Subject: Eight-zone fire alarm panel

Hello,

We supply fire alarms to installers who fit out small schools, shops and workshops. We need a wall-mounted, eight-zone conventional fire alarm panel, a mid-priced product, at about 4,000 a year.

Each zone is a two-wire line with a 4.7 kΩ end resistor; a tripped detector puts 470 Ω across it. We also need two sounder lines and one auxiliary output, nominally 24 V and 500 mA each, 1.2 A in all, plus fire and fault relay contacts. Users expect 30 lamps and six buttons. A button should work at 3 N or less and survive a 100 N jab.

It runs from 230 V mains. If that fails, two 12 V 7 Ah batteries must carry the resting panel for 24 hours. Each battery is 151 mm long, 65 mm deep and 94 mm high (100 mm over its tabs) and weighs 2.1 kg. They must stay standing if a jolt pulls them forward with their own weight.

Please stay within 400 mm wide, 350 mm high and 115 mm off the wall. One person hangs it, so no more than 5 kg without batteries. Our installers use wall screws up to 5.5 mm with 11 mm heads, often on uneven walls. Six field cables and the mains cable come from above through PG16 glands with 33 mm locknuts. Unused entries must stay closed, and the cable screens need earthing points.

It hangs indoors in the dry, to IP30. Live parts must be out of reach without a tool, yet the front must come right out of the way for wiring, with lamps and buttons still working.

The maker is a sheet-metal shop with an electronics bench. It won't pay for tooling as large as the cabinet, and has nobody to adjust fits by hand.

Regards,
Purchasing

The designer's answer:

## What the batteries leave for everything else

The batteries are the largest and heaviest contents, so they go in first. Side by side on the floor they take 302 mm of the 347.6 mm inside a 350 mm box. Their tops are 94 mm above the floor, and the electronics go above them.

| Choice | Taken | Weighed | Why it loses |
|---|---|---|---|
| Batteries | Side by side | One in front of the other | 2 × 65 = 130 mm, over the 115 mm limit |
| | | One above the other | The upper one needs a shelf to carry 2.1 kg |
| Lamps and buttons | On the box, seen through a window | On the cover | Taking the cover off would mean unplugging them or hanging it on their cable |
| Cover | Hooked on, two screws | Side hinge | More pieces, and a hinge line to align |
| Cabinet | Folded steel | One large moulding | Needs a tool as large as the cabinet |
| Sheet | 1.2 mm | 2 mm | The steel alone would weigh 5.4 kg |

The box and cover use about 0.345 m² of sheet. At 1.2 mm that is 0.345 × 1.2 × 7.85 = 3.25 kg.

The main board sits upper left and the power supply upper right, 21.5 mm apart. The fascia stands in front of the main board on 70 mm pillars. The field terminals lie 20 mm above the fascia's edge, so a screwdriver reaches them from the front.

## A cover meant to need no adjusting

The cover's top rim turns down 8 mm behind a lip on the box, overlapping it by 5.8 mm. The front-to-back play is 1 mm. Four powder coats of 0.07 mm lie in that stack and leave about 0.7 mm for the scatter of the bends. The lip leans back 6°, so its edge is the closest point.

The box's side walls stop the cover's face. Four pips centre it with 0.5 mm of play each side. Two M4 screws from below pull it up against the floor. With them out, the cover drops 1 mm onto the lip, swings out as far as 8.5° and lifts off. Only an earth lead joins it to the box, with a plug that pulls off by hand.

## Buttons that survive a thumb

A bought switch trips at 2.5 N, and a silicone plunger gives it over-travel. The cap has 0.25 mm of play, then 0.25 mm of switch stroke, then 0.4 mm more. At 0.9 mm its skirt lands on the display board. The plunger has then moved 0.65 mm of the 1 mm it can give, so a 100 N jab bypasses the switch.

The force goes through the board, its screws, the carrier, the pillars, the main board and its standoffs into the box. Two of the board's six screws sit among the buttons, so each button has one 16 mm from its centre.

## Cables from above, mains at one end

Seven entries of 23 mm stand at 49 mm pitch, 20 mm from the back. A 33 mm locknut then clears the inside of the back by 2.3 mm. The right-hand entry is open for the mains, with the fused terminal and its cable clamp below it. The other six are cut through except for two 1.5 mm bridges and pressed 0.4 mm below the surface, so each stays closed until it is knocked out. Two seven-way earth bars below them take the cable screens.

The wall holes sit in 3 mm dimples that hold the box off an uneven wall and sink the screw heads. A keyhole at the top carries the box while the four other screws go in.

## Zones, outputs and standby

Each zone is fed at about 29.5 V through 390 Ω and returns through 56 Ω.

- **At rest:** 29.5 / (446 + 4,700) = 5.7 mA.
- **In fire:** 470 Ω across 4,700 Ω makes 427 Ω, so 29.5 / (446 + 427) = 34 mA.
- **Shorted:** 29.5 / 446 = 66 mA, so one bad zone cannot pull down the rest.

The supply gives 60 W / 30 V = 2 A. I choose 30 V because the charger needs headroom above the 27.6 V at which it floats the batteries. Passed straight on, it would put near 29.5 V on the 24 V outputs, 5.5 V too much.

A bought step-down regulator on the main board therefore feeds both sounder lines and the auxiliary output at 24 V. At the full 1.2 A, and taking it as 90% efficient, it draws 1.2 × 24 / (0.9 × 29.5) = 1.08 A. As the batteries sag below 24 V, it stays switched on and passes their voltage on with little loss.

## Materials and processes at 4,000 a year

| Piece | Material | Process | What it asks of the shape |
|---|---|---|---|
| Back box | DC01 steel, 1.2 mm | Turret punch, five bends, welded corners, powder coat | One thickness and bend radius; threads and earth points masked |
| Cover | DC01 steel, 1.2 mm | Laser, five bends, welded corners, powder coat | Rounded window corners; earth tab welded on before coating |
| Battery retainers, 2 | Galvanised DX51D, 1.2 mm | Laser, deburring, two bends | Slot clear of the bends |
| Carrier | Flame-retardant ABS | Injection moulding | 2 mm main walls, draft of 0.5° to 1°, no undercuts |
| Buttons, 6 | ABS | Injection moulding | Hollow cap; gate on the hidden skirt |
| Overlay | Polycarbonate, 0.25 mm | Printing, die cutting | Webs over 3 mm |
| Labels, 2 | Polyester, 0.1 mm | Printing, die cutting | Rounded corners |
| Boards, 2 | FR4, 1.6 mm | Etching, machine placement, soldering | Free rings round the screws |

The supply, regulator, mains terminal, switches, lamps, terminal blocks, earth bars, pillars and fasteners are bought. The supply's feet are nutted down from the front, so it can be changed with the box on the wall.

## Building it from the back forward

1. Press the studs, standoffs and bushes into the box.
2. Nut down the supply, mains terminal, earth bars and earth lugs.
3. Screw down the main board and its pillars.
4. Stick the overlay on the carrier, drop in the buttons from behind and screw on the loaded display board.
5. Plug in the ribbon and screw this fascia to the pillars.
6. On site, stand in the batteries, fit their retainers and connect them. Push on the cover's earth lead, hook the cover on and drive its two screws.

## Check against the brief

| Target | Verdict |
|---|---|
| 400 × 350 × 115 mm | Met: 360 × 313.8 × 101 mm, over screw heads, buttons and wall dimples |
| 5 kg without batteries | Met: about 4.0 kg, of which 3.25 kg is sheet steel |
| Eight zones, 4.7 kΩ and 470 Ω | Met by the sums above; to be tested on built boards |
| 500 mA outputs, 1.2 A in all | Current: the supply's 2 A covers the regulator's 1.08 A and eight zones in fire at 0.27 A, 1.35 A together. The 0.65 A left must feed the lamps (0.6 A if all 30 take their rated 20 mA), the relays and the charger: not shown to be enough until the charger's limit is worked out; to be tested on built boards. Voltage: the regulator has 29.5 − 24 = 5.5 V in hand to hold 24 V on mains, and follows the batteries below that; to be tested at the full 1.2 A on both |
| Relay contacts | A three-way terminal for each; the relays themselves are not drawn, and are to be tested on built boards |
| 30 lamps, six buttons | Met: 10 red, 18 yellow and 2 green lamps; six caps |
| Button at 3 N or less | Switch rated at 2.5 N; friction in the guide to be tested |
| 100 N jab | Switch spared by the skirt; flexing of the board, carrier and back sheet to be tested |
| 24 hours at rest | To be tested: an estimated 75 mA, 5 mA of it for the regulator, takes 1.8 Ah of 7 Ah |
| Batteries held in a jolt | Tipping met: 21 N at the retainer's toe gives at most about 125 MPa, with the strap at its lowest; this grade typically yields above 200 MPa, though its standard sets no minimum. Only friction and the cover keep a battery's foot from sliding forward: to be tested, and if it slides, the floor needs a stop in front |
| Wall screws | Met: 6.2 mm holes, 14 mm dimple floors |
| Seven PG16 entries, unused ones closed, screens earthed | Met: 23 mm holes, six of them knockouts, and 14 earth ways |
| IP30 | The fascia lies 0.95 mm behind the cover; whole box to be tested with glands fitted |
| Tool needed, front clear, lamps and buttons working | Met: two screws, and the cover lifts off |
| No cabinet-sized tooling, no hand fitting | Tooling met: the largest mould is for the 212 × 108 mm carrier. Fits not shown: the scatter of the shop's bends must be worked out against the 0.7 mm left at the hook and, under the coats, 0.36 mm each side at the pips |
| Mid price | Not costed: the pieces and both moulds are still to be priced at 4,000 a year |

These weak spots remain:

- A steady auxiliary load above about 160 mA would cost the 24 hours, if a fifth of the batteries' capacity is kept in hand for ageing. The buyer is still to say what steady load it will carry; more than 160 mA needs larger batteries.
- A button travels 0.4 mm past its click.
- The cover has to be held or put down while its earth lead is pulled off.
- The trimmers of the charger and the regulator have no opening in the fascia, so they are set when the board is tested.
- The watchdog's timing, the charger's limit and the battery cut-off lie in circuits not drawn here; they must be designed before release, and are to be tested.

design.py (build123d, millimetres) builds the pieces and their assembly, and ends with product, the parts list, where each made piece names the folder of its shop programs. Its other words: bodies: what moves as one, the first standing still; joins: how the copies of a body hold; joints: a tree, each at 0 in the pose drawn; after: joints that move first; holds_by: the pair that keeps a setting, or hand, or load; lifts_off: kept on by its weight, or free to be pulled out; stops: copies that meet at the end of a range; followers: pushed along until they touch; cables: drawn only; order: each copy with the way it comes from, and how far; show: about six seconds of the product at work; stands: false if it is held, hung or bolted down; mounted: what a wall, door or bench holds; comes_out: pulls right out; yearly: how many are made in a year; spec: the ratings, loads, sizes and flows of such a product; turn: leaves its place by turning.

FILE: design.py
"""Eight-zone conventional fire alarm panel: a steel back box with a hook-on cover."""
from math import cos, radians, sin, tan

from build123d import *


# Sizes run from the middle of the box's back: x to the right, y up, z out of the wall.
# Sheet steel
T, BEND_R = 1.2, 1.2
SEAM = 0.3  # the corners are welded and dressed before coating; their gaps and bend reliefs are left open here

# Cover
COVER_W, COVER_H, FACE_Z = 360, 311.6, 97
TOP_RIM, RIM, HOOK, SIDE_R, RIM_R = 15, 13.3, 8, 2.4, 3
COVER_PLAY = 1  # the screws draw the cover up against the floor; undone, it drops this far onto the lip
COVER_SCREW_X, COVER_SCREW_Z, COVER_HOLE = (-160, 160), 84, 5.5  # from below
EAR_W, EAR_REACH, BUSH_H = 20, 20, 8  # ears of the bottom rim, and the tapped bushes above them
COVER_EARTH, EARTH_TAB_W = (110, 20), 6.3  # the earth lead pulls off this 6.3 x 0.8 tab by hand

# Back box
BOX_W, BOX_H, BOX_D, FLOOR_D = 350, 300, FACE_Z - T, 94
COVER_Y = (COVER_H - BOX_H) / 2 - T
HOOK_PLAY, LIP_LEAN = 1, 6  # the lip leans back to the hook; the play leaves room for the coats and the scatter of the bends
LIP_Y, LIP_Z = COVER_Y + COVER_H / 2 - T - COVER_PLAY, FACE_Z - TOP_RIM + T + HOOK_PLAY + T / 2  # the middle of its edge
LIP_ROOT = LIP_Z + (LIP_Y - (BOX_H - T) / 2) * tan(radians(LIP_LEAN))
HORN_Z, HORN_CHAMFER = LIP_ROOT + T / 2, 1.5  # horns of the side walls close the corners in front of the lip
PIP_D, PIP_H, PIP_Y, PIP_Z = 3, 3.3, (-120, 120), 88.5  # pips on the side walls centre the cover within 0.5
ENTRY_D, ENTRY_PITCH, ENTRY_Z = 23, 49, 20  # for PG16 cable glands (DIN 40430, 22.5 over the thread) and their 33 mm locknuts
*KNOCKOUT_X, MAINS_ENTRY_X = [ENTRY_PITCH * i for i in range(-3, 4)]
KNOCKOUT_CUT, BRIDGE_W = 0.2, 1.5  # each slug is cut through but for two bridges
KNOCKOUT_STEP = 0.4  # the punch presses it back to this depth, not flush
WALL_HOLES, KEYHOLE = [(x, y) for x in (-100, 100) for y in (-127, 127)], (0, 123)
DIMPLE_D, DIMPLE_H, WALL_HOLE_D = 14, 3, 6.2  # for wall screws to 5.5, with heads to 11
KEY_DIMPLE_D, KEYHOLE_D, KEYHOLE_RISE = 26, 12, 10
RIB_X, RIB_L, RIB_W, RIB_H = 155.8, 30, 4, 1.5  # floor ribs beside the batteries
M3_CLEAR, M4_CLEAR = 3.4, 4.5

# Fascia; its features run from the middle of the window
FASCIA = (-38.5, 25.5)
WINDOW_W, WINDOW_H, WINDOW_R, STEP_H, STEP_X = 169, 88, 3, 6, (26.5, 37.5)
KEYPAD_X, KEYPAD_Y, KEY_PITCH = -41.2, -9.7, 22.7
LED_TOP, LED_ROW, ZONE_PITCH, STATUS_X, FIRE_X = 28.5, 10, 9.15, (7, 39.5), 74.5
ZONES = 8
KEYS = [(KEYPAD_X + i * KEY_PITCH, KEYPAD_Y + j * KEY_PITCH) for j in (0.5, -0.5) for i in (-1, 0, 1)]
ZONE_X = [KEYPAD_X + (i - (ZONES - 1) / 2) * ZONE_PITCH for i in range(ZONES)]
STATUS = [(x, LED_TOP - i * LED_ROW) for x in STATUS_X for i in range(6)]
RED = [(x, LED_TOP) for x in ZONE_X] + [(FIRE_X, LED_TOP - i * LED_ROW) for i in range(2)]
YELLOW = [(x, LED_TOP - LED_ROW) for x in ZONE_X] + STATUS[:6] + STATUS[8:]
GREEN = STATUS[6:8]
LEDS = RED + YELLOW + GREEN
LED_D, LED_HOLE, LED_LIFT, LED_LEADS = 5, 5.3, 3.5, 2.54
BUTTON_D, BUTTON_H, BUTTON_HOLE, BUTTON_WALL, BUTTON_FLANGE = 10.2, 8.8, 10.6, 1.2, 14
BUTTON_TOP, BUTTON_RIB, KEY_PLAY = 1.6, 1, 0.25  # crossed ribs meet the switch after this play
SWITCH_W, SWITCH_BODY, SWITCH_H, PLUNGER_D, PLUNGER_H = 6, 2.8, 4.3, 3.5, 1.8
STROKE, OVERTRAVEL, SWITCH_GIVE = 0.25, 0.4, 1  # the switch trips, and its silicone plunger gives on, short of its limit
KEY_TRAVEL = KEY_PLAY + STROKE + OVERTRAVEL
SKIRT_H = SWITCH_H + KEY_PLAY - KEY_TRAVEL  # the button's skirt then lands on the board
OVERLAY, OVERLAY_T, OVERLAY_PLAY = (177, 97), 0.25, 0.4
OVERLAY_HOLES = [(KEYS, BUTTON_HOLE + OVERLAY_PLAY), (LEDS, LED_HOLE + OVERLAY_PLAY)]

# Carrier and display board
CARRIER_W, CARRIER_H, CARRIER_D, CARRIER_R, WALL, DRAFT = 182, 102, 13, 5, 2, 1
FLANGE_W, FLANGE_H, FLANGE_T, FLANGE_HOLE, SLEEVE_WALL = 212, 108, 2.5, 5, 1.2
BOSS_D, PILOT_D, PILOT_DEPTH = 6, 2.3, 8.6
DISPLAY_BOARD, DISPLAY_TOP, PCB_T, PCB_R, PCB_HOLE = (172, 92), 3, 1.6, 2, 3.2
BOSSES = [(x, y) for x in (-80, 80) for y in (-40, 40)] + [(KEYPAD_X + i * KEY_PITCH, KEYPAD_Y) for i in (-0.5, 0.5)]
SLEEVE_Z = DISPLAY_TOP + SWITCH_H + KEY_PLAY + BUTTON_WALL

# Main board, also from the middle of the window
MAIN_BOARD, MAIN_Y = (210, 132), 18
M3_STANDOFF_D, M4_STANDOFF_D, STANDOFF_H, FIELD_Y = 4.2, 7.1, 10, 78
PILLAR_H, PILLAR_X, PILLAR_Y, PILLAR_HOLE, PILLAR_STUD, PILLAR_BORE = 70, 99, 40, 4.3, 8, 10
PILLARS = [(x, y) for x in (-PILLAR_X, PILLAR_X) for y in (-PILLAR_Y, PILLAR_Y)]
BOARD_SCREWS = [(-PILLAR_X, FIELD_Y), (PILLAR_X, FIELD_Y), (7, -PILLAR_Y), (7, FIELD_Y)]
MAIN_TOP = STANDOFF_H + PCB_T
CARRIER_Z = MAIN_TOP + PILLAR_H
WAY, BLOCK_PITCH, BLOCK_D, BLOCK_H, WIRE_Z, WIRE_D = 5, 11.6, 8, 11, 3.5, 0.6
ZONE_BLOCKS = [(-88 + i * BLOCK_PITCH, FIELD_Y) for i in range(ZONES)]
*SOUNDER_BLOCKS, AUX_BLOCK = [(21 + i * BLOCK_PITCH, FIELD_Y) for i in range(3)]
RELAY_BLOCKS = [(64, FIELD_Y), (82, FIELD_Y)]
BATTERY_BLOCK, DC_BLOCK = (66, -42), (82, -42)
RIBBON, RIBBON_WAYS, RIBBON_PITCH, HEADER_H = (-30, -39), 10, 1.27, 9
REGULATOR, REGULATOR_AT, REGULATOR_LIFT = (54, 23, 15), (32, 40), 2.5  # holds the sounder and auxiliary outputs at 24 V
REGULATOR_PINS = [(x, y) for x in (-24, 24) for y in (-9, 9)]

# Power
SUPPLY, SUPPLY_AT, SUPPLY_WAY = (82, 99, 30), (129, 3), 9.5
SUPPLY_HOLES, SUPPLY_NOTCH, SUPPLY_FOOT = [(-33, 42.5), (33, -42.5)], 16, 1.5  # its corner feet are nutted down from the front
MAINS_AT, MAINS_HOLES, MAINS_WAY, MAINS_FOOT = (MAINS_ENTRY_X, 86), [(-20, 0), (20, 0)], 10, 3
EARTH_STUDS, LUG_ANGLES = [(102, 82), (85, 68), (82, 96)], (-35, -30, 100)  # one each for the incoming earth, the supply and the cover
LUG_T, LUG_L, WASHER_T, SPRING_WASHER_T = 0.8, 16, 0.5, 0.8
LUGS = [(*at, T + WASHER_T, angle) for at, angle in zip(EARTH_STUDS, LUG_ANGLES)]
BARS, BAR, BAR_WAYS, BAR_PITCH, BAR_FIXING = [(-52, 128), (52, 128)], (66, 8, 8), 7, 6.5, 57  # earth bars for the field cables' screens
BATTERY, BATTERY_X, BATTERY_Z, TAB_X, TAB_Z, TAB_H = (151, 94, 65), 75.6, 35.5, 64, 22.5, 5
TAB_L, TAB_W, TAB_T, PLUG_L, PLUG_GRIP, PLUG_PINCH, HOLDER_D, HOLDER_L = 8, 4.8, 0.8, 17, 6.5, 0.06, 10, 40
TAB_TIP = BATTERY_X - TAB_X + TAB_L
FLOOR_Y = T - BOX_H / 2
BATTERY_TOP = FLOOR_Y + BATTERY[1]
RETAINER_X, RETAINER_W, RETAINER_FOOT, RETAINER_TOE, RETAINER_HOLE, RETAINER_R = (-70, 70), 25, 22, 18, 13, 3
RETAINER_SLOT = 4  # lets the strap be set down on the battery
RETAINER_REACH = BATTERY_Z + BATTERY[2] / 2 + BEND_R - T

# Labels
LABEL_T, FILM_R = 0.1, 2.5
RATING_LABEL, RATING_Y, RATING_Z = (65, 40), -120, 37.5
WARNING_LABEL, WARNING_AT = (50, 25), (143, 134)  # inside, behind the mains entry

ON_BASE = (Align.CENTER, Align.CENTER, Align.MIN)
SCREW_HEAD = 2.2  # the heads of the cover screws are lowest
MID_HEIGHT = COVER_H / 2 - COVER_Y + SCREW_HEAD


def shifted(origin, points):
    return [(origin[0] + x, origin[1] + y) for x, y in points]


def row(places, count, pitch):
    return [(x + (i - (count - 1) / 2) * pitch, y) for x, y in places for i in range(count)]


WAYS = row(ZONE_BLOCKS + SOUNDER_BLOCKS + [AUX_BLOCK, BATTERY_BLOCK, DC_BLOCK], 2, WAY) + row(RELAY_BLOCKS, 3, WAY)
STANDOFFS, PILLAR_STANDOFFS = shifted(FASCIA, BOARD_SCREWS), shifted(FASCIA, PILLARS)
SUPPLY_STUDS, MAINS_STUDS, BAR_STUDS = shifted(SUPPLY_AT, SUPPLY_HOLES), shifted(MAINS_AT, MAINS_HOLES), row(BARS, 2, BAR_FIXING)
RETAINER_STUDS = [(x, BATTERY_TOP + RETAINER_HOLE) for x in RETAINER_X]
BACK_HOLES = [(MAINS_STUDS + SUPPLY_STUDS, 3), (RETAINER_STUDS + EARTH_STUDS + BAR_STUDS, 4), (STANDOFFS, M3_STANDOFF_D),
              (PILLAR_STANDOFFS, M4_STANDOFF_D), (WALL_HOLES, WALL_HOLE_D), (shifted(KEYHOLE, [(0, -KEYHOLE_RISE / 2)]), KEYHOLE_D)]


def folded(points, radius=BEND_R):
    """Section of bent sheet, along its middle line."""
    with BuildSketch() as section:
        with BuildLine():
            FilletPolyline(*points, radius=radius + T / 2)
        trace(line_width=T)
    return section.sketch


def tray(width, height, across, upright, side_r):
    """Four walls folded from one face; top and bottom close over the edges of the sides."""
    with BuildPart() as p:
        for plane, section, radius, bend_l, wall_l in (
                (Plane.XZ, across, side_r, height - 2 * (T + BEND_R), height - 2 * (T + SEAM)),
                (Plane.YZ, upright, BEND_R, width - 2 * (T + side_r), width)):
            with BuildSketch(plane):
                add(section)
            extrude(amount=bend_l / 2, both=True)
            with BuildSketch(plane):
                add(section)
                Rectangle(2 * width, 2 * (T + radius), mode=Mode.SUBTRACT)
            extrude(amount=wall_l / 2, both=True)
    return p.part


def make_back_box():
    x, y = (BOX_W - T) / 2, (BOX_H - T) / 2
    across = folded([(-x, BOX_D), (-x, T / 2), (x, T / 2), (x, BOX_D)])
    upright = folded([(-y, FLOOR_D), (-y, T / 2), (y, T / 2), (y, LIP_ROOT), (LIP_Y, LIP_Z)])
    top, floor = Plane.XZ.offset(-BOX_H / 2), Plane.XZ.offset(-FLOOR_Y)
    with BuildPart() as p:
        add(tray(BOX_W, BOX_H, across, upright, BEND_R))
        # horns and pips on the side walls
        for side in (-1, 1):
            with BuildSketch(Plane.YZ.offset(side * x)) as horn:
                with Locations((0, HORN_Z + SEAM)):
                    Rectangle(LIP_Y, BOX_D - HORN_Z - SEAM, align=Align.MIN)
                chamfer(horn.vertices().group_by(Axis.X)[-1].sort_by(Axis.Y)[-1], HORN_CHAMFER)
            extrude(amount=T / 2, both=True)
            for depth, mode in ((0, Mode.ADD), (T, Mode.SUBTRACT)):
                with Locations([Pos(side * (BOX_W / 2 - depth), k, PIP_Z) * Rot(0, side * 90, 0) for k in PIP_Y]):
                    Cone(PIP_D / 2 + PIP_H, PIP_D / 2, PIP_H, align=ON_BASE, mode=mode)
        # knockouts and the open mains entry
        slugs = [(k, ENTRY_Z) for k in KNOCKOUT_X]
        for depth, mode in ((T, Mode.ADD), (0, Mode.SUBTRACT)):
            with BuildSketch(top.offset(depth)), Locations(slugs):
                Circle(ENTRY_D / 2)
            extrude(amount=KNOCKOUT_STEP, mode=mode)
        with BuildSketch(top), Locations(slugs):
            Circle(ENTRY_D / 2)
            Circle(ENTRY_D / 2 - KNOCKOUT_CUT, mode=Mode.SUBTRACT)
            Rectangle(BRIDGE_W, 2 * ENTRY_D, mode=Mode.SUBTRACT)
        extrude(amount=T + KNOCKOUT_STEP, mode=Mode.SUBTRACT)
        with Locations(top * Pos(MAINS_ENTRY_X, ENTRY_Z)):
            Hole(ENTRY_D / 2, T)
        # dimples stand the box off the wall
        for places, d in ((WALL_HOLES, DIMPLE_D), ([KEYHOLE], KEY_DIMPLE_D)):
            for z, mode in ((0, Mode.ADD), (T, Mode.SUBTRACT)):
                with Locations([(*at, z - DIMPLE_H) for at in places]):
                    Cone(d / 2, d / 2 + DIMPLE_H, DIMPLE_H, align=ON_BASE, mode=mode)
        # battery ribs and holes for the bushes in the floor
        for depth, mode in ((0, Mode.ADD), (T, Mode.SUBTRACT)):
            with BuildSketch(floor.offset(depth)), Locations((-RIB_X, BATTERY_Z), (RIB_X, BATTERY_Z)):
                SlotOverall(RIB_L + 2 * RIB_H, RIB_W + 2 * RIB_H, rotation=90)
            extrude(amount=-RIB_H, taper=45, mode=mode)
        with Locations([floor * Pos(s, COVER_SCREW_Z) for s in COVER_SCREW_X]):
            Hole(M4_STANDOFF_D / 2, T)
        # holes in the back
        with BuildSketch():
            for places, d in BACK_HOLES:
                with Locations(places):
                    Circle(d / 2)
            with Locations(KEYHOLE):
                SlotCenterToCenter(KEYHOLE_RISE, WALL_HOLE_D, rotation=90)
        extrude(amount=DIMPLE_H, both=True, mode=Mode.SUBTRACT)
    return p.part


def window():
    """The opening in the cover, with its stepped lower edge."""
    x, y = WINDOW_W / 2, WINDOW_H / 2
    with BuildSketch() as s:
        with Locations((FASCIA[0], FASCIA[1] - COVER_Y)):
            Polygon((x, y), (-x, y), (-x, STEP_H - y), (STEP_X[0], STEP_H - y), (STEP_X[1], -y), (x, -y), align=None)
        fillet(s.vertices(), WINDOW_R)
    return s.sketch


def make_cover():
    x, y, hook = (COVER_W - T) / 2, (COVER_H - T) / 2, T / 2 - TOP_RIM
    across = folded([(-x, -RIM), (-x, -T / 2), (x, -T / 2), (x, -RIM)], SIDE_R)
    upright = folded([(-y, -RIM), (-y, -T / 2), (y, -T / 2), (y, hook), (COVER_H / 2 - HOOK, hook)])
    with BuildPart() as p:
        add(tray(COVER_W, COVER_H, across, upright, SIDE_R))
        rim_end = p.edges().filter_by_position(Axis.Z, -RIM - 0.1, -RIM + 0.1).filter_by_position(Axis.Y, -COVER_H, -y / 2)
        fillet(rim_end.group_by(SortBy.LENGTH)[0], RIM_R)
        extrude(window(), amount=T, both=True, mode=Mode.SUBTRACT)
        with BuildSketch(Plane.XZ.offset(y)) as ears:
            with Locations([(s, -(RIM + EAR_REACH) / 2) for s in COVER_SCREW_X]):
                Rectangle(EAR_W, EAR_REACH - RIM)
            fillet(ears.vertices().group_by(Axis.Y)[0], RIM_R)
        extrude(amount=T / 2, both=True)
        with Locations([Plane.XZ.offset(y) * Pos(s, COVER_SCREW_Z - FACE_Z) for s in COVER_SCREW_X]):
            Hole(COVER_HOLE / 2, T)
    return p.part


def make_retainer():
    """A strap over the top and down the front of a battery."""
    z = RETAINER_REACH + T / 2
    section = folded([(RETAINER_FOOT, T / 2), (T / 2, T / 2), (T / 2, z), (-RETAINER_TOE, z)])
    with BuildPart() as p:
        with BuildSketch(Plane.YZ):
            add(section)
        extrude(amount=RETAINER_W / 2, both=True)
        corners = p.edges().filter_by(Axis.Z).group_by(Axis.Y)
        fillet(corners[0] + corners[-1], RETAINER_R)
        with BuildSketch(), Locations((0, RETAINER_HOLE)):
            SlotCenterToCenter(RETAINER_SLOT, M4_CLEAR, rotation=90)
        extrude(amount=T, mode=Mode.SUBTRACT)
    return p.part


def carrier_outside():
    with BuildPart() as p:
        with BuildSketch():
            RectangleRounded(CARRIER_W, CARRIER_H, CARRIER_R)
        extrude(amount=CARRIER_D, taper=DRAFT)
        fillet(p.edges().group_by(Axis.Z)[-1], WALL)
        with BuildSketch():
            RectangleRounded(FLANGE_W, FLANGE_H, CARRIER_R)
        extrude(amount=FLANGE_T, taper=DRAFT)
        fillet(p.faces().filter_by(Plane.XY).sort_by(Axis.Z)[1].inner_wires()[0].edges(), WALL / 2)
    return p.part


def make_carrier():
    under = CARRIER_D - WALL
    with BuildPart() as p:
        add(carrier_outside())
        with BuildSketch():
            RectangleRounded(CARRIER_W - 2 * WALL, CARRIER_H - 2 * WALL, CARRIER_R - WALL)
        extrude(amount=under, taper=DRAFT, mode=Mode.SUBTRACT)
        # button guides, LED wells and screw bosses
        for places, bore, outside, z, depth in (
                (KEYS, BUTTON_HOLE, BUTTON_HOLE + 2 * SLEEVE_WALL, SLEEVE_Z, CARRIER_D - SLEEVE_Z),
                (LEDS, LED_HOLE, LED_HOLE + 2 * SLEEVE_WALL, SLEEVE_Z, CARRIER_D - SLEEVE_Z),
                (BOSSES, PILOT_D, BOSS_D, DISPLAY_TOP, PILOT_DEPTH)):
            with BuildSketch(Plane.XY.offset(z)), Locations(places):
                Circle(outside / 2)
            extrude(amount=under - z, taper=-DRAFT)
            with BuildSketch(Plane.XY.offset(z)), Locations(places):
                Circle(bore / 2)
            extrude(amount=depth, taper=DRAFT / 2, mode=Mode.SUBTRACT)
        fillet(p.edges().filter_by_position(Axis.Z, under - 0.01, under + 0.01).filter_by(Plane.XY), WALL / 4)
        with Locations(PILLARS):
            Hole(FLANGE_HOLE / 2)
    return p.part


def button_outside():
    with BuildPart() as p:
        with BuildSketch(Plane.XY.offset(SKIRT_H)):
            Circle(BUTTON_D / 2)
        extrude(amount=BUTTON_H, taper=DRAFT)
        fillet(p.edges().sort_by(Axis.Z)[-1], BUTTON_WALL / 2)
        with BuildSketch():
            Circle(BUTTON_FLANGE / 2)
        extrude(amount=SKIRT_H + BUTTON_WALL, taper=DRAFT)
        fillet(p.faces().filter_by(Plane.XY).sort_by(Axis.Z)[1].inner_wires()[0].edges(), BUTTON_WALL / 4)
    return p.part


def make_button():
    with BuildPart() as pockets:
        with BuildSketch(Plane.XY.offset(SKIRT_H)):
            Circle(BUTTON_D / 2 - BUTTON_WALL)
            for angle in (0, 90):
                Rectangle(BUTTON_D, BUTTON_RIB, rotation=angle, mode=Mode.SUBTRACT)
        extrude(amount=BUTTON_H - BUTTON_TOP, taper=DRAFT / 2)
        fillet(pockets.edges().filter_by_position(Axis.Z, SKIRT_H + 1, SKIRT_H + BUTTON_H), BUTTON_WALL / 3)
    with BuildPart() as p:
        add(button_outside())
        with BuildSketch():
            Circle(BUTTON_FLANGE / 2 - BUTTON_WALL)
        extrude(amount=SKIRT_H, taper=DRAFT, mode=Mode.SUBTRACT)
        fillet(p.edges().filter_by_position(Axis.Z, SKIRT_H - 0.01, SKIRT_H + 0.01).filter_by(GeomType.CIRCLE), BUTTON_WALL / 3)
        add(pockets.part, mode=Mode.SUBTRACT)
    return p.part


def plate(size, thickness, radius, holes=(), middle=(0, 0)):
    """A flat piece with round corners; holes: (places, diameter)."""
    with BuildPart() as p:
        with BuildSketch():
            with Locations(middle):
                RectangleRounded(*size, radius)
            for places, d in holes:
                with Locations(places):
                    Circle(d / 2, mode=Mode.SUBTRACT)
        extrude(amount=thickness)
    return p.part


def make_overlay():
    return plate(OVERLAY, OVERLAY_T, FILM_R, OVERLAY_HOLES)


def make_rating_label():
    return plate(RATING_LABEL, LABEL_T, FILM_R)


def make_warning_label():
    return plate(WARNING_LABEL, LABEL_T, FILM_R)


def make_display_board():
    return plate(DISPLAY_BOARD, PCB_T, PCB_R, [(BOSSES, PCB_HOLE), (row(LEDS, 2, LED_LEADS), 0.9)])


def make_main_board():
    pins = WAYS + shifted(REGULATOR_AT, REGULATOR_PINS)
    return plate(MAIN_BOARD, PCB_T, PCB_R, [(PILLARS, PILLAR_HOLE), (BOARD_SCREWS, PCB_HOLE), (pins, 1.3)], (0, MAIN_Y))


# Bought parts
def make_led():
    with BuildPart() as p:
        Cylinder(LED_D / 2, 6.1, align=ON_BASE)
        Cylinder(2.9, 1, align=ON_BASE)
        with Locations((0, 0, 6.1)):
            Sphere(LED_D / 2)
        with BuildSketch(), GridLocations(LED_LEADS, 0, 2, 1):
            Rectangle(0.5, 0.5)
        extrude(amount=-(LED_LIFT + PCB_T + 1))
    return p.part

def make_switch():
    with BuildPart() as p:
        Box(SWITCH_W, SWITCH_W, SWITCH_BODY, align=ON_BASE)
        with GridLocations(0, 4.5, 1, 2):
            Box(9, 0.7, 0.3, align=ON_BASE)
        with Locations((0, 0, SWITCH_H - PLUNGER_H - SWITCH_GIVE)):
            Cylinder(PLUNGER_D / 2 + 0.05, SWITCH_H, align=ON_BASE, mode=Mode.SUBTRACT)
    return p.part

def make_terminal(ways):
    with BuildPart() as p:
        Box(ways * WAY, BLOCK_D, BLOCK_H, align=ON_BASE)
        chamfer(p.edges().filter_by(Axis.X).group_by(Axis.Z)[-1], 1.2)
        with GridLocations(WAY, 0, ways, 1):
            Cylinder(0.5, 7)
            with Locations((0, 0, BLOCK_H)):
                CounterBoreHole(1.25, 2, 3, BLOCK_H - WIRE_Z)
            with Locations((0, BLOCK_D / 2, WIRE_Z - WIRE_D / 2)):
                Box(2.8, 13, 2.4, align=ON_BASE, mode=Mode.SUBTRACT)
    return p.part


def make_resistor():
    """Stands on end, with one lead bent back beside it."""
    with BuildPart() as p:
        with BuildLine():
            FilletPolyline((-WAY / 2, 0), (-WAY / 2, 16), (WAY / 2, 16), (WAY / 2, 0), radius=2)
        with BuildSketch(Plane.XZ), Locations((-WAY / 2, 0)):
            Circle(WIRE_D / 2)
        sweep()
        with Locations((-WAY / 2, 9.5)):
            Cylinder(1.2, 6.3, rotation=(90, 0, 0))
    return p.part


def make_regulator():
    """A small board on four pins, with a coil between two capacitors."""
    length, width, height = REGULATOR
    with BuildPart() as p:
        with Locations((0, 0, REGULATOR_LIFT)):
            Box(length, width, PCB_T, align=ON_BASE)
            Box(12, 12, height - REGULATOR_LIFT, align=ON_BASE)
            with GridLocations(32, 0, 2, 1):
                Cylinder(4, height - REGULATOR_LIFT, align=ON_BASE)
        with Locations(REGULATOR_PINS):
            Box(2.5, 2.5, REGULATOR_LIFT, align=ON_BASE)
            Cylinder(0.5, 7)
    return p.part


def make_supply():
    width, length, height = SUPPLY
    with BuildPart() as p:
        Box(*SUPPLY, align=ON_BASE)
        with Locations((0, length / 2 - 7, 6)):  # barrier terminals: +, -, earth, neutral, live
            Box(width - 2, 14, height, align=ON_BASE, mode=Mode.SUBTRACT)
            Box(5 * SUPPLY_WAY, 14, 7, align=ON_BASE)
            with GridLocations(SUPPLY_WAY, 0, 6, 1):
                Box(1.2, 14, 14, align=ON_BASE)
            with GridLocations(SUPPLY_WAY, 0, 5, 1):
                Cylinder(3, 11, align=ON_BASE)
            with Locations((0, 0, 14)):  # finger guard
                Box(5 * SUPPLY_WAY + 1.2, 14, 1, align=ON_BASE)
        with Locations((0, -7, height)), GridLocations(8, 26, 9, 3):  # cage
            Box(3, 20, 2, mode=Mode.SUBTRACT)
        with Locations([(*at, SUPPLY_FOOT) for at in SUPPLY_HOLES]):  # open corners over the feet
            Box(SUPPLY_NOTCH, SUPPLY_NOTCH, height, align=ON_BASE, mode=Mode.SUBTRACT)
            Hole(M3_CLEAR / 2)
    return p.part


def make_mains_terminal():
    with BuildPart() as p:
        Box(50, 12, MAINS_FOOT, align=ON_BASE)
        Box(3 * MAINS_WAY, 22, 16, align=ON_BASE)
        with Locations((MAINS_WAY, 0, 16)):  # fuse carrier in the live way
            Box(9, 26, 14, align=ON_BASE)
        with Locations((-MAINS_WAY / 2, 0, 16)), GridLocations(MAINS_WAY, 12, 2, 2):
            Hole(2.5, 3)
        with Locations((0, 0, 8)), GridLocations(MAINS_WAY, 22, 3, 2):
            Cylinder(2, 6, rotation=(90, 0, 0), mode=Mode.SUBTRACT)
        with Locations((0, 21)):  # cable clamp, in line with the gland
            Box(22, 24, MAINS_FOOT, align=ON_BASE)
        with Locations((0, 30)):
            Box(22, 6, ENTRY_Z + 8, align=ON_BASE)
        with Locations((0, 30, ENTRY_Z - T)):
            Cylinder(5, 6, rotation=(90, 0, 0), mode=Mode.SUBTRACT)
        with Locations(MAINS_HOLES):
            Hole(M3_CLEAR / 2)
    return p.part


def make_earth_bar():
    with BuildPart() as p:
        Box(*BAR, align=ON_BASE)
        with Locations((0, 0, BAR[2] / 2)), GridLocations(BAR_PITCH, 0, BAR_WAYS, 1):
            Cylinder(2, BAR[1], rotation=(90, 0, 0), mode=Mode.SUBTRACT)
        with Locations((0, 0, BAR[2])), GridLocations(BAR_PITCH, 0, BAR_WAYS, 1):
            Cylinder(2.5, 3, align=ON_BASE)
            with Locations((0, 0, 3)):
                Box(0.8, 5, 2, mode=Mode.SUBTRACT)
        with GridLocations(BAR_FIXING, 0, 2, 1):
            Hole(M4_CLEAR / 2)
    return p.part


def make_earth_tab():
    """The blade's tip is at the origin, and the foot TAB_H below it."""
    with BuildPart() as p:
        with Locations((-TAB_L / 2, 0)):
            Box(TAB_L, TAB_T, EARTH_TAB_W)
        with Locations((-TAB_L, TAB_T / 2)):
            Box(TAB_T, TAB_H + TAB_T / 2, EARTH_TAB_W, align=(Align.MAX, Align.MAX, Align.CENTER))
        with Locations((-TAB_L, -TAB_H)):
            Box(TAB_L, TAB_T, EARTH_TAB_W, align=(Align.MAX, Align.MIN, Align.CENTER))
    return p.part


def make_battery():
    with BuildPart() as p:
        Box(*BATTERY, align=(Align.CENTER, Align.MAX, Align.CENTER))
        with Locations((TAB_X, 0, -TAB_Z), (TAB_X, 0, TAB_Z)):  # 4.8 x 0.8 push-on tabs
            Box(TAB_T, 2 * TAB_H + TAB_T, TAB_W)
            with Locations((-TAB_L / 2, TAB_H)):
                Box(TAB_L, TAB_T, TAB_W)
    return p.part


def make_plug(tab_w):
    """The tab's tip is at the origin."""
    with BuildPart() as p:
        with Locations((PLUG_L / 2 - PLUG_GRIP, 0)):
            Box(PLUG_L, 4, tab_w + 2.7)
        fillet(p.edges().filter_by(Axis.X), 1.5)
        with Locations((-PLUG_GRIP / 2, 0)):
            Box(PLUG_GRIP, TAB_T - PLUG_PINCH, tab_w, mode=Mode.SUBTRACT)
    return p.part


def make_lug():
    with BuildPart() as p:
        Cylinder(4, LUG_T, align=ON_BASE)
        with Locations((LUG_L / 2, 0)):
            Box(LUG_L, 3, LUG_T, align=ON_BASE)
        with Locations((LUG_L - 4, 0, 2.3)):
            Cylinder(2.1, 8, rotation=(0, 90, 0))
        Hole(2.15)
    return p.part


def fastener(*rounds, hexagon=None, bore=0):
    """Stacked rounds (diameter, from, to), a hexagon (across flats, height) and a bore."""
    with BuildPart() as p:
        for d, start, end in rounds:
            with Locations((0, 0, start)):
                Cylinder(d / 2, end - start, align=ON_BASE)
        if hexagon:
            with BuildSketch():
                RegularPolygon(hexagon[0] / 2, 6, major_radius=False)
            extrude(amount=hexagon[1])
        if bore:
            Hole(bore / 2)
    return p.part


def make_pillar():
    with BuildPart() as p:
        add(fastener((4, -PILLAR_STUD, 0), hexagon=(7, PILLAR_H)))
        with Locations((0, 0, PILLAR_H)):
            Hole(2, PILLAR_BORE)
    return p.part


if __name__ == "__main__":
    box = Pos(0, 0, MID_HEIGHT) * Rot(90, 0, 0)
    main = box * Pos(*FASCIA, MAIN_TOP)
    carrier = box * Pos(*FASCIA, CARRIER_Z)
    display = carrier * Pos(0, 0, DISPLAY_TOP)
    over = Rot(0, 180, 0)
    cover_earth = box * Plane((*COVER_EARTH, BOX_D - TAB_H), x_dir=(0, -1, 0), z_dir=(1, 0, 0)).location

    led, button, switch, lug = make_led(), make_button(), make_switch(), make_lug()
    battery, retainer, pillar = make_battery(), make_retainer(), make_pillar()
    two_way, three_way, resistor = make_terminal(2), make_terminal(3), make_resistor()
    plunger = fastener((PLUNGER_D, SWITCH_H - PLUNGER_H, SWITCH_H))
    terminal_screw = fastener((2.5, 0, 5.2), (3.6, 5.2, 6.8)) - Pos(0, 0, 6.8) * Box(4, 0.6, 1.6)
    standoff, pillar_standoff = fastener((M3_STANDOFF_D, 0, STANDOFF_H), bore=3), fastener((M4_STANDOFF_D, 0, STANDOFF_H), bore=4)
    bush, battery_plug = fastener((M4_STANDOFF_D, 0, BUSH_H), bore=4), make_plug(TAB_W)
    m3_screw, m4_screw = fastener((5.6, 0, 2.4), (3, -8, 0)), fastener((8, 0, 3.1), (4, -10, 0))
    earth_bar, bar_stud, spring_washer = make_earth_bar(), fastener((4, 0, 16)), fastener((6.2, 0, SPRING_WASHER_T), bore=3.1)
    tapping_screw, cover_screw = fastener((5.5, 0, 2.4), (2.9, -9.5, 0)), fastener((7.6, 0, 2.2), (4, -8, 0))
    m3_nut, m4_nut = fastener(hexagon=(5.5, 2.4), bore=3), fastener(hexagon=(7, 3.2), bore=4)
    m3_stud, m4_stud, washer = fastener((3, 0, 10)), fastener((4, 0, 12)), fastener((8, 0, WASHER_T), bore=4.3)

    assembly = Compound(children=[
        box * make_back_box(),  # Back box-1
        box * Pos(0, COVER_Y, FACE_Z) * make_cover(),  # Cover-1
        *[box * Pos(x, COVER_Y - COVER_H / 2, COVER_SCREW_Z) * Rot(90, 0, 0) * cover_screw for x in COVER_SCREW_X],  # Cover screw
        *[box * Pos(x, -BOX_H / 2, COVER_SCREW_Z) * Rot(-90, 0, 0) * bush for x in COVER_SCREW_X],  # Cover bush
        box * Pos(BOX_W / 2, RATING_Y, RATING_Z) * Rot(0, 90, 0) * make_rating_label(),  # Rating label-1
        box * Pos(*WARNING_AT, T) * make_warning_label(),  # Warning label-1
        carrier * make_carrier(),  # Carrier-1
        carrier * Pos(0, 0, CARRIER_D) * make_overlay(),  # Overlay-1
        *[carrier * Pos(*at, FLANGE_T) * m4_screw for at in PILLARS],  # Carrier screw
        display * Pos(0, 0, -PCB_T) * make_display_board(),  # Display board-1
        *[display * Pos(*at, -PCB_T) * over * tapping_screw for at in BOSSES],  # Display screw
        *[display * Pos(*at, KEY_TRAVEL) * button for at in KEYS],  # Button
        *[display * Pos(*at) * switch for at in KEYS],  # Switch
        *[display * Pos(*at) * plunger for at in KEYS],  # Switch plunger
        *[display * Pos(*at, LED_LIFT) * led for at in RED],  # Red LED
        *[display * Pos(*at, LED_LIFT) * led for at in YELLOW],  # Yellow LED
        *[display * Pos(*at, LED_LIFT) * led for at in GREEN],  # Green LED
        *[box * Pos(*at) * standoff for at in STANDOFFS],  # Standoff
        *[box * Pos(*at) * pillar_standoff for at in PILLAR_STANDOFFS],  # Pillar standoff
        main * Pos(0, 0, -PCB_T) * make_main_board(),  # Main board-1
        *[main * Pos(*at) * m3_screw for at in BOARD_SCREWS],  # Board screw
        *[main * Pos(*at) * pillar for at in PILLARS],  # Pillar
        *[main * Pos(*at) * two_way for at in ZONE_BLOCKS + SOUNDER_BLOCKS + [AUX_BLOCK]],  # Field terminal
        *[main * Pos(*at) * three_way for at in RELAY_BLOCKS],  # Relay terminal
        *[main * Pos(*at) * Rot(0, 0, 180) * two_way for at in (DC_BLOCK, BATTERY_BLOCK)],  # Power terminal
        *[main * Pos(*at, WIRE_Z + WIRE_D / 2) * terminal_screw for at in WAYS],  # Terminal screw
        *[main * Pos(x, y - 2, WIRE_Z) * resistor for x, y in ZONE_BLOCKS + SOUNDER_BLOCKS],  # End resistor
        main * Pos(*REGULATOR_AT) * make_regulator(),  # Regulator-1
        box * Pos(*SUPPLY_AT, T) * make_supply(),  # Power supply-1
        *[box * Pos(*at) * m3_stud for at in SUPPLY_STUDS],  # Supply stud
        *[box * Pos(*at, T + SUPPLY_FOOT) * spring_washer for at in SUPPLY_STUDS],  # Spring washer
        *[box * Pos(*at, T + SUPPLY_FOOT + SPRING_WASHER_T) * m3_nut for at in SUPPLY_STUDS],  # Supply nut
        box * Pos(*MAINS_AT, T) * make_mains_terminal(),  # Mains terminal-1
        *[box * Pos(*at) * m3_stud for at in MAINS_STUDS],  # Terminal stud
        *[box * Pos(*at, T + MAINS_FOOT) * spring_washer for at in MAINS_STUDS],  # Spring washer
        *[box * Pos(*at, T + MAINS_FOOT + SPRING_WASHER_T) * m3_nut for at in MAINS_STUDS],  # Terminal nut
        *[box * Pos(*at) * m4_stud for at in EARTH_STUDS],  # Earth stud
        *[box * Pos(*at, z) * washer for z in (T, T + WASHER_T + LUG_T) for at in EARTH_STUDS],  # Toothed washer
        *[box * Pos(x, y, z) * Rot(0, 0, angle) * lug for x, y, z, angle in LUGS],  # Earth lug
        *[box * Pos(*at, T + 2 * WASHER_T + LUG_T) * m4_nut for at in EARTH_STUDS],  # Earth nut
        *[box * Pos(*at, T) * earth_bar for at in BARS],  # Earth bar
        *[box * Pos(*at) * bar_stud for at in BAR_STUDS],  # Bar stud
        *[box * Pos(*at, T + BAR[2]) * washer for at in BAR_STUDS],  # Toothed washer
        *[box * Pos(*at, T + BAR[2] + WASHER_T) * m4_nut for at in BAR_STUDS],  # Earth nut
        cover_earth * make_earth_tab(),  # Cover earth tab-1
        cover_earth * make_plug(EARTH_TAB_W),  # Earth plug-1
        box * Pos(-BATTERY_X, BATTERY_TOP, BATTERY_Z) * battery,  # Battery-1
        box * Pos(BATTERY_X, BATTERY_TOP, BATTERY_Z) * over * battery,  # Battery-2
        *[box * Pos(0, BATTERY_TOP + TAB_H, BATTERY_Z) * Rot(0, a, 0) * Pos(TAB_TIP, 0, z) * battery_plug for a in (180, 0) for z in (-TAB_Z, TAB_Z)],  # Battery plug
        box * Pos(0, BATTERY_TOP + HOLDER_D / 2, BATTERY_Z) * Rot(0, 90, 0) * fastener((HOLDER_D, -HOLDER_L / 2, HOLDER_L / 2)),  # Battery fuse-1
        *[box * Pos(x, BATTERY_TOP, T) * retainer for x in RETAINER_X],  # Retainer
        *[box * Pos(*at) * m4_stud for at in RETAINER_STUDS],  # Retainer stud
        *[box * Pos(*at, 2 * T) * washer for at in RETAINER_STUDS],  # Toothed washer
        *[box * Pos(*at, 2 * T + WASHER_T) * m4_nut for at in RETAINER_STUDS],  # Retainer nut
    ])


def hung(x, y, z):
    """A point of the box, as the panel hangs on the wall."""
    return [x, -z, y + MID_HEIGHT]


def copies(name, count):
    return [f"{name}-{i + 1}" for i in range(count)]


def put(names, way, travel=110):
    return {"put": names, "from": way, "travel": travel}


def thread(male, d, pitch, start, end, at=(0, 0)):
    return {"male": male, "d": d, "pitch": pitch, "from": [*at, start], "to": [*at, end]}


def lead(colour, *points, d=2.4):
    return {"d": d, "finish": f"{colour} plastic", "through": [["box", hung(*at), way] for at, way in points]}


def mains_way(i):
    return MAINS_AT[0] + i * MAINS_WAY, MAINS_AT[1] - 8, T + 8


def supply_way(i):
    return SUPPLY_AT[0] + i * SUPPLY_WAY, SUPPLY_AT[1] + SUPPLY[1] / 2 - 4, T + 14.5


def board_way(block, i):
    return FASCIA[0] + block[0] + (i - 0.5) * WAY, FASCIA[1] + block[1] - 1, MAIN_TOP + WIRE_Z + 0.9


def lug_end(i):
    x, y, z, angle = LUGS[i]
    return x + LUG_L * cos(radians(angle)), y + LUG_L * sin(radians(angle)), z + 2.3


def tab(side, front):
    return side * (TAB_TIP + PLUG_L - PLUG_GRIP), BATTERY_TOP + TAB_H, BATTERY_Z + front * TAB_Z


FRONT, BACK, UP, DOWN, LEFT, RIGHT = [0, -1, 0], [0, 1, 0], [0, 0, 1], [0, 0, -1], [-1, 0, 0], [1, 0, 0]
KEY_NUMBERS = range(1, len(KEYS) + 1)
LAMPS = copies("Red LED", len(RED)) + copies("Yellow LED", len(YELLOW)) + copies("Green LED", len(GREEN))
TERMINALS = copies("Field terminal", 11) + copies("Relay terminal", 2) + copies("Power terminal", 2)
CLINCHED = (copies("Standoff", 4) + copies("Pillar standoff", 4) + copies("Terminal stud", 2) + copies("Supply stud", 2)
            + copies("Retainer stud", 2) + copies("Earth stud", 3) + copies("Bar stud", 4))
WASHERS = copies("Toothed washer", 12)
SWING, UNHOOK = 8.5, 4  # until the hook meets the lip; and enough to lift the cover off
PIVOT = hung(0, LIP_Y + COVER_PLAY, (HORN_Z + BOX_D) / 2)
UNSCREWED = 360 * 12
PAINT, LENS = "#d6d9d6 paint", "#57535c plastic"

product = {
    "name": "Eight-zone conventional fire alarm panel",
    "yearly": 4000,
    "pieces": {
        "Back box": {"folder": "back_box", "material": "steel DC01", "finish": PAINT},
        "Cover": {"folder": "cover", "material": "steel DC01", "finish": PAINT},
        "Retainer": {"folder": "retainer", "material": "galvanised steel DX51D", "finish": "zinc steel"},
        "Carrier": {"folder": "carrier", "material": "ABS V0", "finish": "black plastic"},
        "Button": {"folder": "button", "material": "ABS", "finish": "#c6c8ca plastic"},
        "Overlay": {"folder": "overlay", "material": "PC", "finish": "#9eabb7 plastic"},
        "Rating label": {"folder": "rating_label", "material": "PET", "finish": "#b0bccd plastic"},
        "Warning label": {"folder": "warning_label", "material": "PET", "finish": "#8a928c plastic"},
        "Display board": {"folder": "display_board", "material": "FR4", "finish": "green plastic"},
        "Main board": {"folder": "main_board", "material": "FR4", "finish": "green plastic"},
        **{f"{colour} LED": {"bought": f"{colour.lower()} LED lamp 5 mm with stand-off leads, 2 V 20 mA", "finish": LENS, "grams": 0.3}
           for colour in ("Red", "Yellow", "Green")},
        **{name: {"bought": "tactile switch 6 x 6 x 4.3 with silicone plunger for over-travel, 2.5 N, 12 V 50 mA", "finish": "black plastic"}
           for name in ("Switch", "Switch plunger")},
        **{name: {"bought": f"PCB screw terminal block, {ways} ways, 5 mm pitch, 10 A", "finish": "#3f9a5c plastic", "grams": ways,
                  "threads": [thread(False, 2.5, 0.45, BLOCK_H - 3, BLOCK_H - 5.4, at) for at in row([(0, 0)], ways, WAY)]}
           for name, ways in (("Field terminal", 2), ("Power terminal", 2), ("Relay terminal", 3))},
        "Terminal screw": {"bought": "slotted clamping screw M2.5, supplied in the terminal block", "finish": "zinc steel", "threads": [thread(True, 2.5, 0.45, 5.2, 0)]},
        "End resistor": {"bought": "end-of-line resistor 4k7 0.25 W", "finish": "#c9b183 plastic", "grams": 0.2},
        "Regulator": {"bought": "adjustable step-down regulator module, input to 36 V, set to 24 V, 3 A, duty cycle to 100 %, 54 x 23 x 15", "finish": "green plastic", "grams": 15},
        "Power supply": {"bought": "enclosed switch-mode power supply 115/230 V to 30 V 60 W, 99 x 82 x 30, with terminal guard", "finish": "aluminium", "grams": 230},
        "Mains terminal": {"bought": "fused mains terminal block 250 V, 3 ways, with T 2 A fuse and cable clamp", "material": "PA6", "finish": "white plastic", "grams": 30},
        "Battery": {"bought": "sealed lead battery 12 V 7 Ah", "finish": "black plastic", "grams": 2100},
        "Battery plug": {"bought": "insulated push-on receptacle 4.8 x 0.8", "finish": "blue plastic"},
        "Battery fuse": {"bought": "in-line fuse holder with ceramic fuse 5 x 20, F 3.15 A", "finish": "black plastic"},
        "Pillar": {"bought": "hexagon spacer M4 x 70, male-female", "material": "brass C360", "finish": "brass",
                   "threads": [thread(True, 4, 0.7, 0, -PILLAR_STUD), thread(False, 4, 0.7, PILLAR_H, PILLAR_H - PILLAR_BORE)]},
        "Cover earth tab": {"bought": "weld-on earth tab 6.3 x 0.8 DIN46244", "material": "mild steel S235", "finish": "copper"},
        "Earth plug": {"bought": "insulated push-on receptacle 6.3 x 0.8", "finish": "yellow plastic"},
        "Earth bar": {"bought": "earth bar 8 x 8 x 66, 7 ways, with clamping screws", "material": "brass C360", "finish": "brass"},
        "Earth lug": {"bought": "crimp ring terminal M4", "material": "copper", "finish": "zinc steel"},
        "Toothed washer": {"bought": "toothed lock washer DIN6797 M4", "material": "spring steel", "finish": "zinc steel"},
        "Spring washer": {"bought": "split lock washer DIN127 M3", "material": "spring steel", "finish": "zinc steel"},
        "Standoff": {"bought": "STANDOFF M3x10"},
        "Pillar standoff": {"bought": "STANDOFF M4x10"},
        "Cover bush": {"bought": "STANDOFF M4x8"},
        "Terminal stud": {"bought": "STUD M3x10"},
        "Supply stud": {"bought": "STUD M3x10"},
        "Bar stud": {"bought": "STUD M4x16"},
        "Earth stud": {"bought": "STUD M4x12"},
        "Retainer stud": {"bought": "STUD M4x12"},
        "Terminal nut": {"bought": "ISO4032 M3"},
        "Supply nut": {"bought": "ISO4032 M3"},
        "Earth nut": {"bought": "ISO4032 M4"},
        "Retainer nut": {"bought": "ISO4032 M4"},
        "Cover screw": {"bought": "ISO7380 M4x8"},
        "Carrier screw": {"bought": "ISO7045 M4x10"},
        "Board screw": {"bought": "ISO7045 M3x8"},
        "Display screw": {"bought": "TAPPING 2.9x9.5"},
    },
    "bodies": {
        "box": ["Back box-1"],
        "cover": ["Cover-1", "Cover earth tab-1", "Earth plug-1"],
        **{f"screw {n}": [f"Cover screw-{n}"] for n in (1, 2)},
        **{f"key {n}": [f"Button-{n}"] for n in KEY_NUMBERS},
        **{f"plunger {n}": [f"Switch plunger-{n}"] for n in KEY_NUMBERS},
    },

    "joins": [
        *[[name, "Back box-1", "press"] for name in CLINCHED + copies("Cover bush", 2)],  # self-clinching, by a head and groove
        *[[f"Battery plug-{n}", f"Battery-{(n + 1) // 2}", "press"] for n in range(1, 5)],  # sprung onto the tab, and pulled off by hand
        ["Earth plug-1", "Cover earth tab-1", "press"],  # likewise
        *[["Battery fuse-1", name, "rests"] for name in copies("Battery", 2)],
        ["Cover earth tab-1", "Cover-1", "weld"],  # by capacitor discharge, before the powder coat
        ["Overlay-1", "Carrier-1", "glue"], ["Rating label-1", "Back box-1", "glue"], ["Warning label-1", "Back box-1", "glue"],
        *[[name, "Display board-1", "solder"] for name in LAMPS + copies("Switch", len(KEYS))],
        *[[name, "Main board-1", "solder"] for name in TERMINALS + ["Regulator-1"]],
    ],

    "joints": [
        *[{"name": f"press {n}", "type": "slide", "on": "box", "moves": f"key {n}", "at": hung(*at, FACE_Z), "axis": BACK, "range": [0, KEY_TRAVEL]}
          for n, at in enumerate(shifted(FASCIA, KEYS), 1)],
        *[{"name": f"switch {n}", "type": "slide", "on": "box", "moves": f"plunger {n}", "at": hung(*at, FACE_Z), "axis": BACK, "range": [0, SWITCH_GIVE]}
          for n, at in enumerate(shifted(FASCIA, KEYS), 1)],
        *[{"name": f"undo {n}", "type": "screw", "on": "box", "moves": f"screw {n}", "at": hung(x, FLOOR_Y, COVER_SCREW_Z), "axis": DOWN,
           "pitch": 0.7, "range": [0, UNSCREWED], "comes_out": True} for n, x in enumerate(COVER_SCREW_X, 1)],
        {"name": "swing", "type": "hinge", "on": "box", "moves": "cover", "at": PIVOT, "axis": LEFT, "range": [0, SWING],
         "after": {"undo 1": UNSCREWED, "undo 2": UNSCREWED}, "lifts_off": True, "holds_by": "hand"},
    ],
    # each switch's dome returns its plunger, and the button to within its play
    "followers": [{"joint": f"switch {n}", "between": [f"Switch plunger-{n}", f"Button-{n}"], "toward": -1} for n in KEY_NUMBERS],
    "stops": [
        *[{"joint": f"press {n}", "at": 0, "between": [f"Button-{n}", "Carrier-1"]} for n in KEY_NUMBERS],
        *[{"joint": f"press {n}", "at": KEY_TRAVEL, "between": [f"Button-{n}", "Display board-1"]} for n in KEY_NUMBERS],
        *[{"joint": f"switch {n}", "at": SWITCH_GIVE, "between": [f"Switch plunger-{n}", f"Switch-{n}"]} for n in KEY_NUMBERS],
        *[{"joint": "swing", "at": angle, "between": ["Cover-1", "Back box-1"]} for angle in (0, SWING)],
    ],
    "cables": [
        lead("brown", (mains_way(1), DOWN), (supply_way(2), DOWN)),
        lead("blue", (mains_way(0), DOWN), (supply_way(1), DOWN)),
        lead("green", (mains_way(-1), DOWN), ((128, 66, 7), LEFT), (lug_end(0), [-1, 0, 0.7])),
        lead("green", (lug_end(1), [1, 0, -0.6]), ((118, 59, 9), RIGHT), (supply_way(0), DOWN)),
        {"d": 2.4, "finish": "green plastic", "through": [  # slack, to hold the cover clear and pull the plug
            ["box", hung(*lug_end(2)), UP], ["box", hung(82, 122, 35), FRONT], ["box", hung(100, 70, 55), DOWN],
            ["box", hung(155, 0, 50), DOWN], ["box", hung(132, -42, 68), LEFT],
            ["cover", hung(COVER_EARTH[0], COVER_EARTH[1] - PLUG_L + PLUG_GRIP, BOX_D - TAB_H), UP]]},
        *[lead(colour, (supply_way(i - 2), UP), ((98, 60 + 4 * i, 22), LEFT), ((80 - 5 * i, 10, 22), DOWN),
               ((58, -35 + 5 * i, 20), LEFT), (board_way(DC_BLOCK, i), UP)) for i, colour in enumerate(("red", "black"))],
        lead("red", (tab(-1, 1), LEFT), ((-40, -41, 56), UP), ((-10, -33, 42), RIGHT), ((17, -32, 20), [1, 1, 0]), (board_way(BATTERY_BLOCK, 0), UP)),
        lead("black", (tab(1, 1), RIGHT), ((42, -41, 48), BACK), ((32, -34, 23), [0, 1, 1]), (board_way(BATTERY_BLOCK, 1), UP)),
        *[lead("white", (tab(side, -1), [side, 0, 0]), ((side * 41, BATTERY_TOP + TAB_H, BATTERY_Z - TAB_Z / 2), FRONT),
               ((side * HOLDER_L / 2, BATTERY_TOP + HOLDER_D / 2, BATTERY_Z), [-side, 0, 0])) for side in (-1, 1)],
        # the ribbon loops upward between the boards, out of the way to the batteries
        *[lead("grey", ((x, y, MAIN_TOP + HEADER_H), UP), ((x, y + 32, CARRIER_Z / 2 + 6), FRONT),
               ((x, y, CARRIER_Z + DISPLAY_TOP - PCB_T - HEADER_H), DOWN), d=1.2)
          for x, y in row(shifted(FASCIA, [RIBBON]), RIBBON_WAYS, RIBBON_PITCH)],
    ],
    "order": [
        {"put": ["Back box-1"]},
        put(CLINCHED, BACK, 20),
        put(copies("Cover bush", 2), DOWN, 20),
        put(["Warning label-1", "Power supply-1", "Mains terminal-1"] + copies("Earth bar", 2) + WASHERS[:3], FRONT),
        put(copies("Spring washer", 4) + copies("Earth lug", 3), FRONT),
        put(copies("Supply nut", 2) + copies("Terminal nut", 2) + WASHERS[3:10], FRONT),
        put(copies("Earth nut", 7), FRONT),
        {"group": "controller", "steps": [
            {"put": ["Main board-1"]}, put(TERMINALS + ["Regulator-1"], FRONT, 20), put(copies("End resistor", 10), UP, 20),
            put(copies("Terminal screw", len(WAYS)), FRONT, 20)]},
        put(["@controller"], FRONT),
        put(copies("Board screw", 4) + copies("Pillar", 4), FRONT),
        {"group": "loaded board", "steps": [
            {"put": ["Display board-1"]},
            *[put([f"Switch-{n}", f"Switch plunger-{n}"], FRONT, 20) for n in KEY_NUMBERS],
            put(LAMPS, FRONT, 20)]},
        {"group": "fascia", "steps": [
            {"put": ["Carrier-1"]}, put(["Overlay-1"], FRONT, 20), put(copies("Button", len(KEYS)), BACK, 30),
            put(["@loaded board"], BACK, 30), put(copies("Display screw", len(BOSSES)), BACK, 20)]},
        put(["@fascia"], FRONT, 40),
        put(copies("Carrier screw", 4), FRONT, 40),
        put(["Rating label-1"], RIGHT, 20),
        *[put([name], FRONT) for name in copies("Battery", 2)],
        put(copies("Retainer", 2), FRONT),
        put(WASHERS[10:], FRONT),
        put(copies("Retainer nut", 2), FRONT),
        put(["Battery fuse-1"], UP, 10),
        put(["Battery plug-1", "Battery plug-2"], LEFT, 10),
        put(["Battery plug-3", "Battery plug-4"], RIGHT, 10),
        {"group": "earthed cover", "steps": [
            {"put": ["Cover-1"]}, put(["Cover earth tab-1"], BACK, 30), put(["Earth plug-1"], DOWN, 10)]},
        {"put": ["@earthed cover"], "turn": {"at": PIVOT, "axis": LEFT, "angle": UNHOOK},
         "path": [[0, HOOK * tan(radians(UNHOOK)), HOOK], [0, -40, 0]]},
        put(copies("Cover screw", 2), DOWN, 20),
    ],
    "show": [
        {"move": {"press 6": KEY_TRAVEL}, "seconds": 0.5}, {"light": True, "seconds": 1.5}, {"move": {"press 6": 0}, "seconds": 0.5},
        {"move": {"press 2": KEY_TRAVEL}, "seconds": 0.8}, {"move": {"press 2": 0}, "seconds": 0.8},
        {"move": {"press 3": KEY_TRAVEL}, "seconds": 0.8}, {"move": {"press 3": 0}, "seconds": 0.5}, {"light": False, "seconds": 0.6},
    ],
    "stands": False,
    "mounted": ["Back box-1"],
    "spec": {"size": [COVER_W, 101, COVER_H + SCREW_HEAD], "volts": 230, "watts": 60,  # the supply's rating; at rest the panel takes about 2 W
             "loads": [{"on": "Button-4", "newtons": 100, "way": BACK}],
             "work": [{"drive": "press 1", "by": "finger", "out": "switch 1", "travel": STROKE + OVERTRAVEL, "newtons": 2.5}]},
}
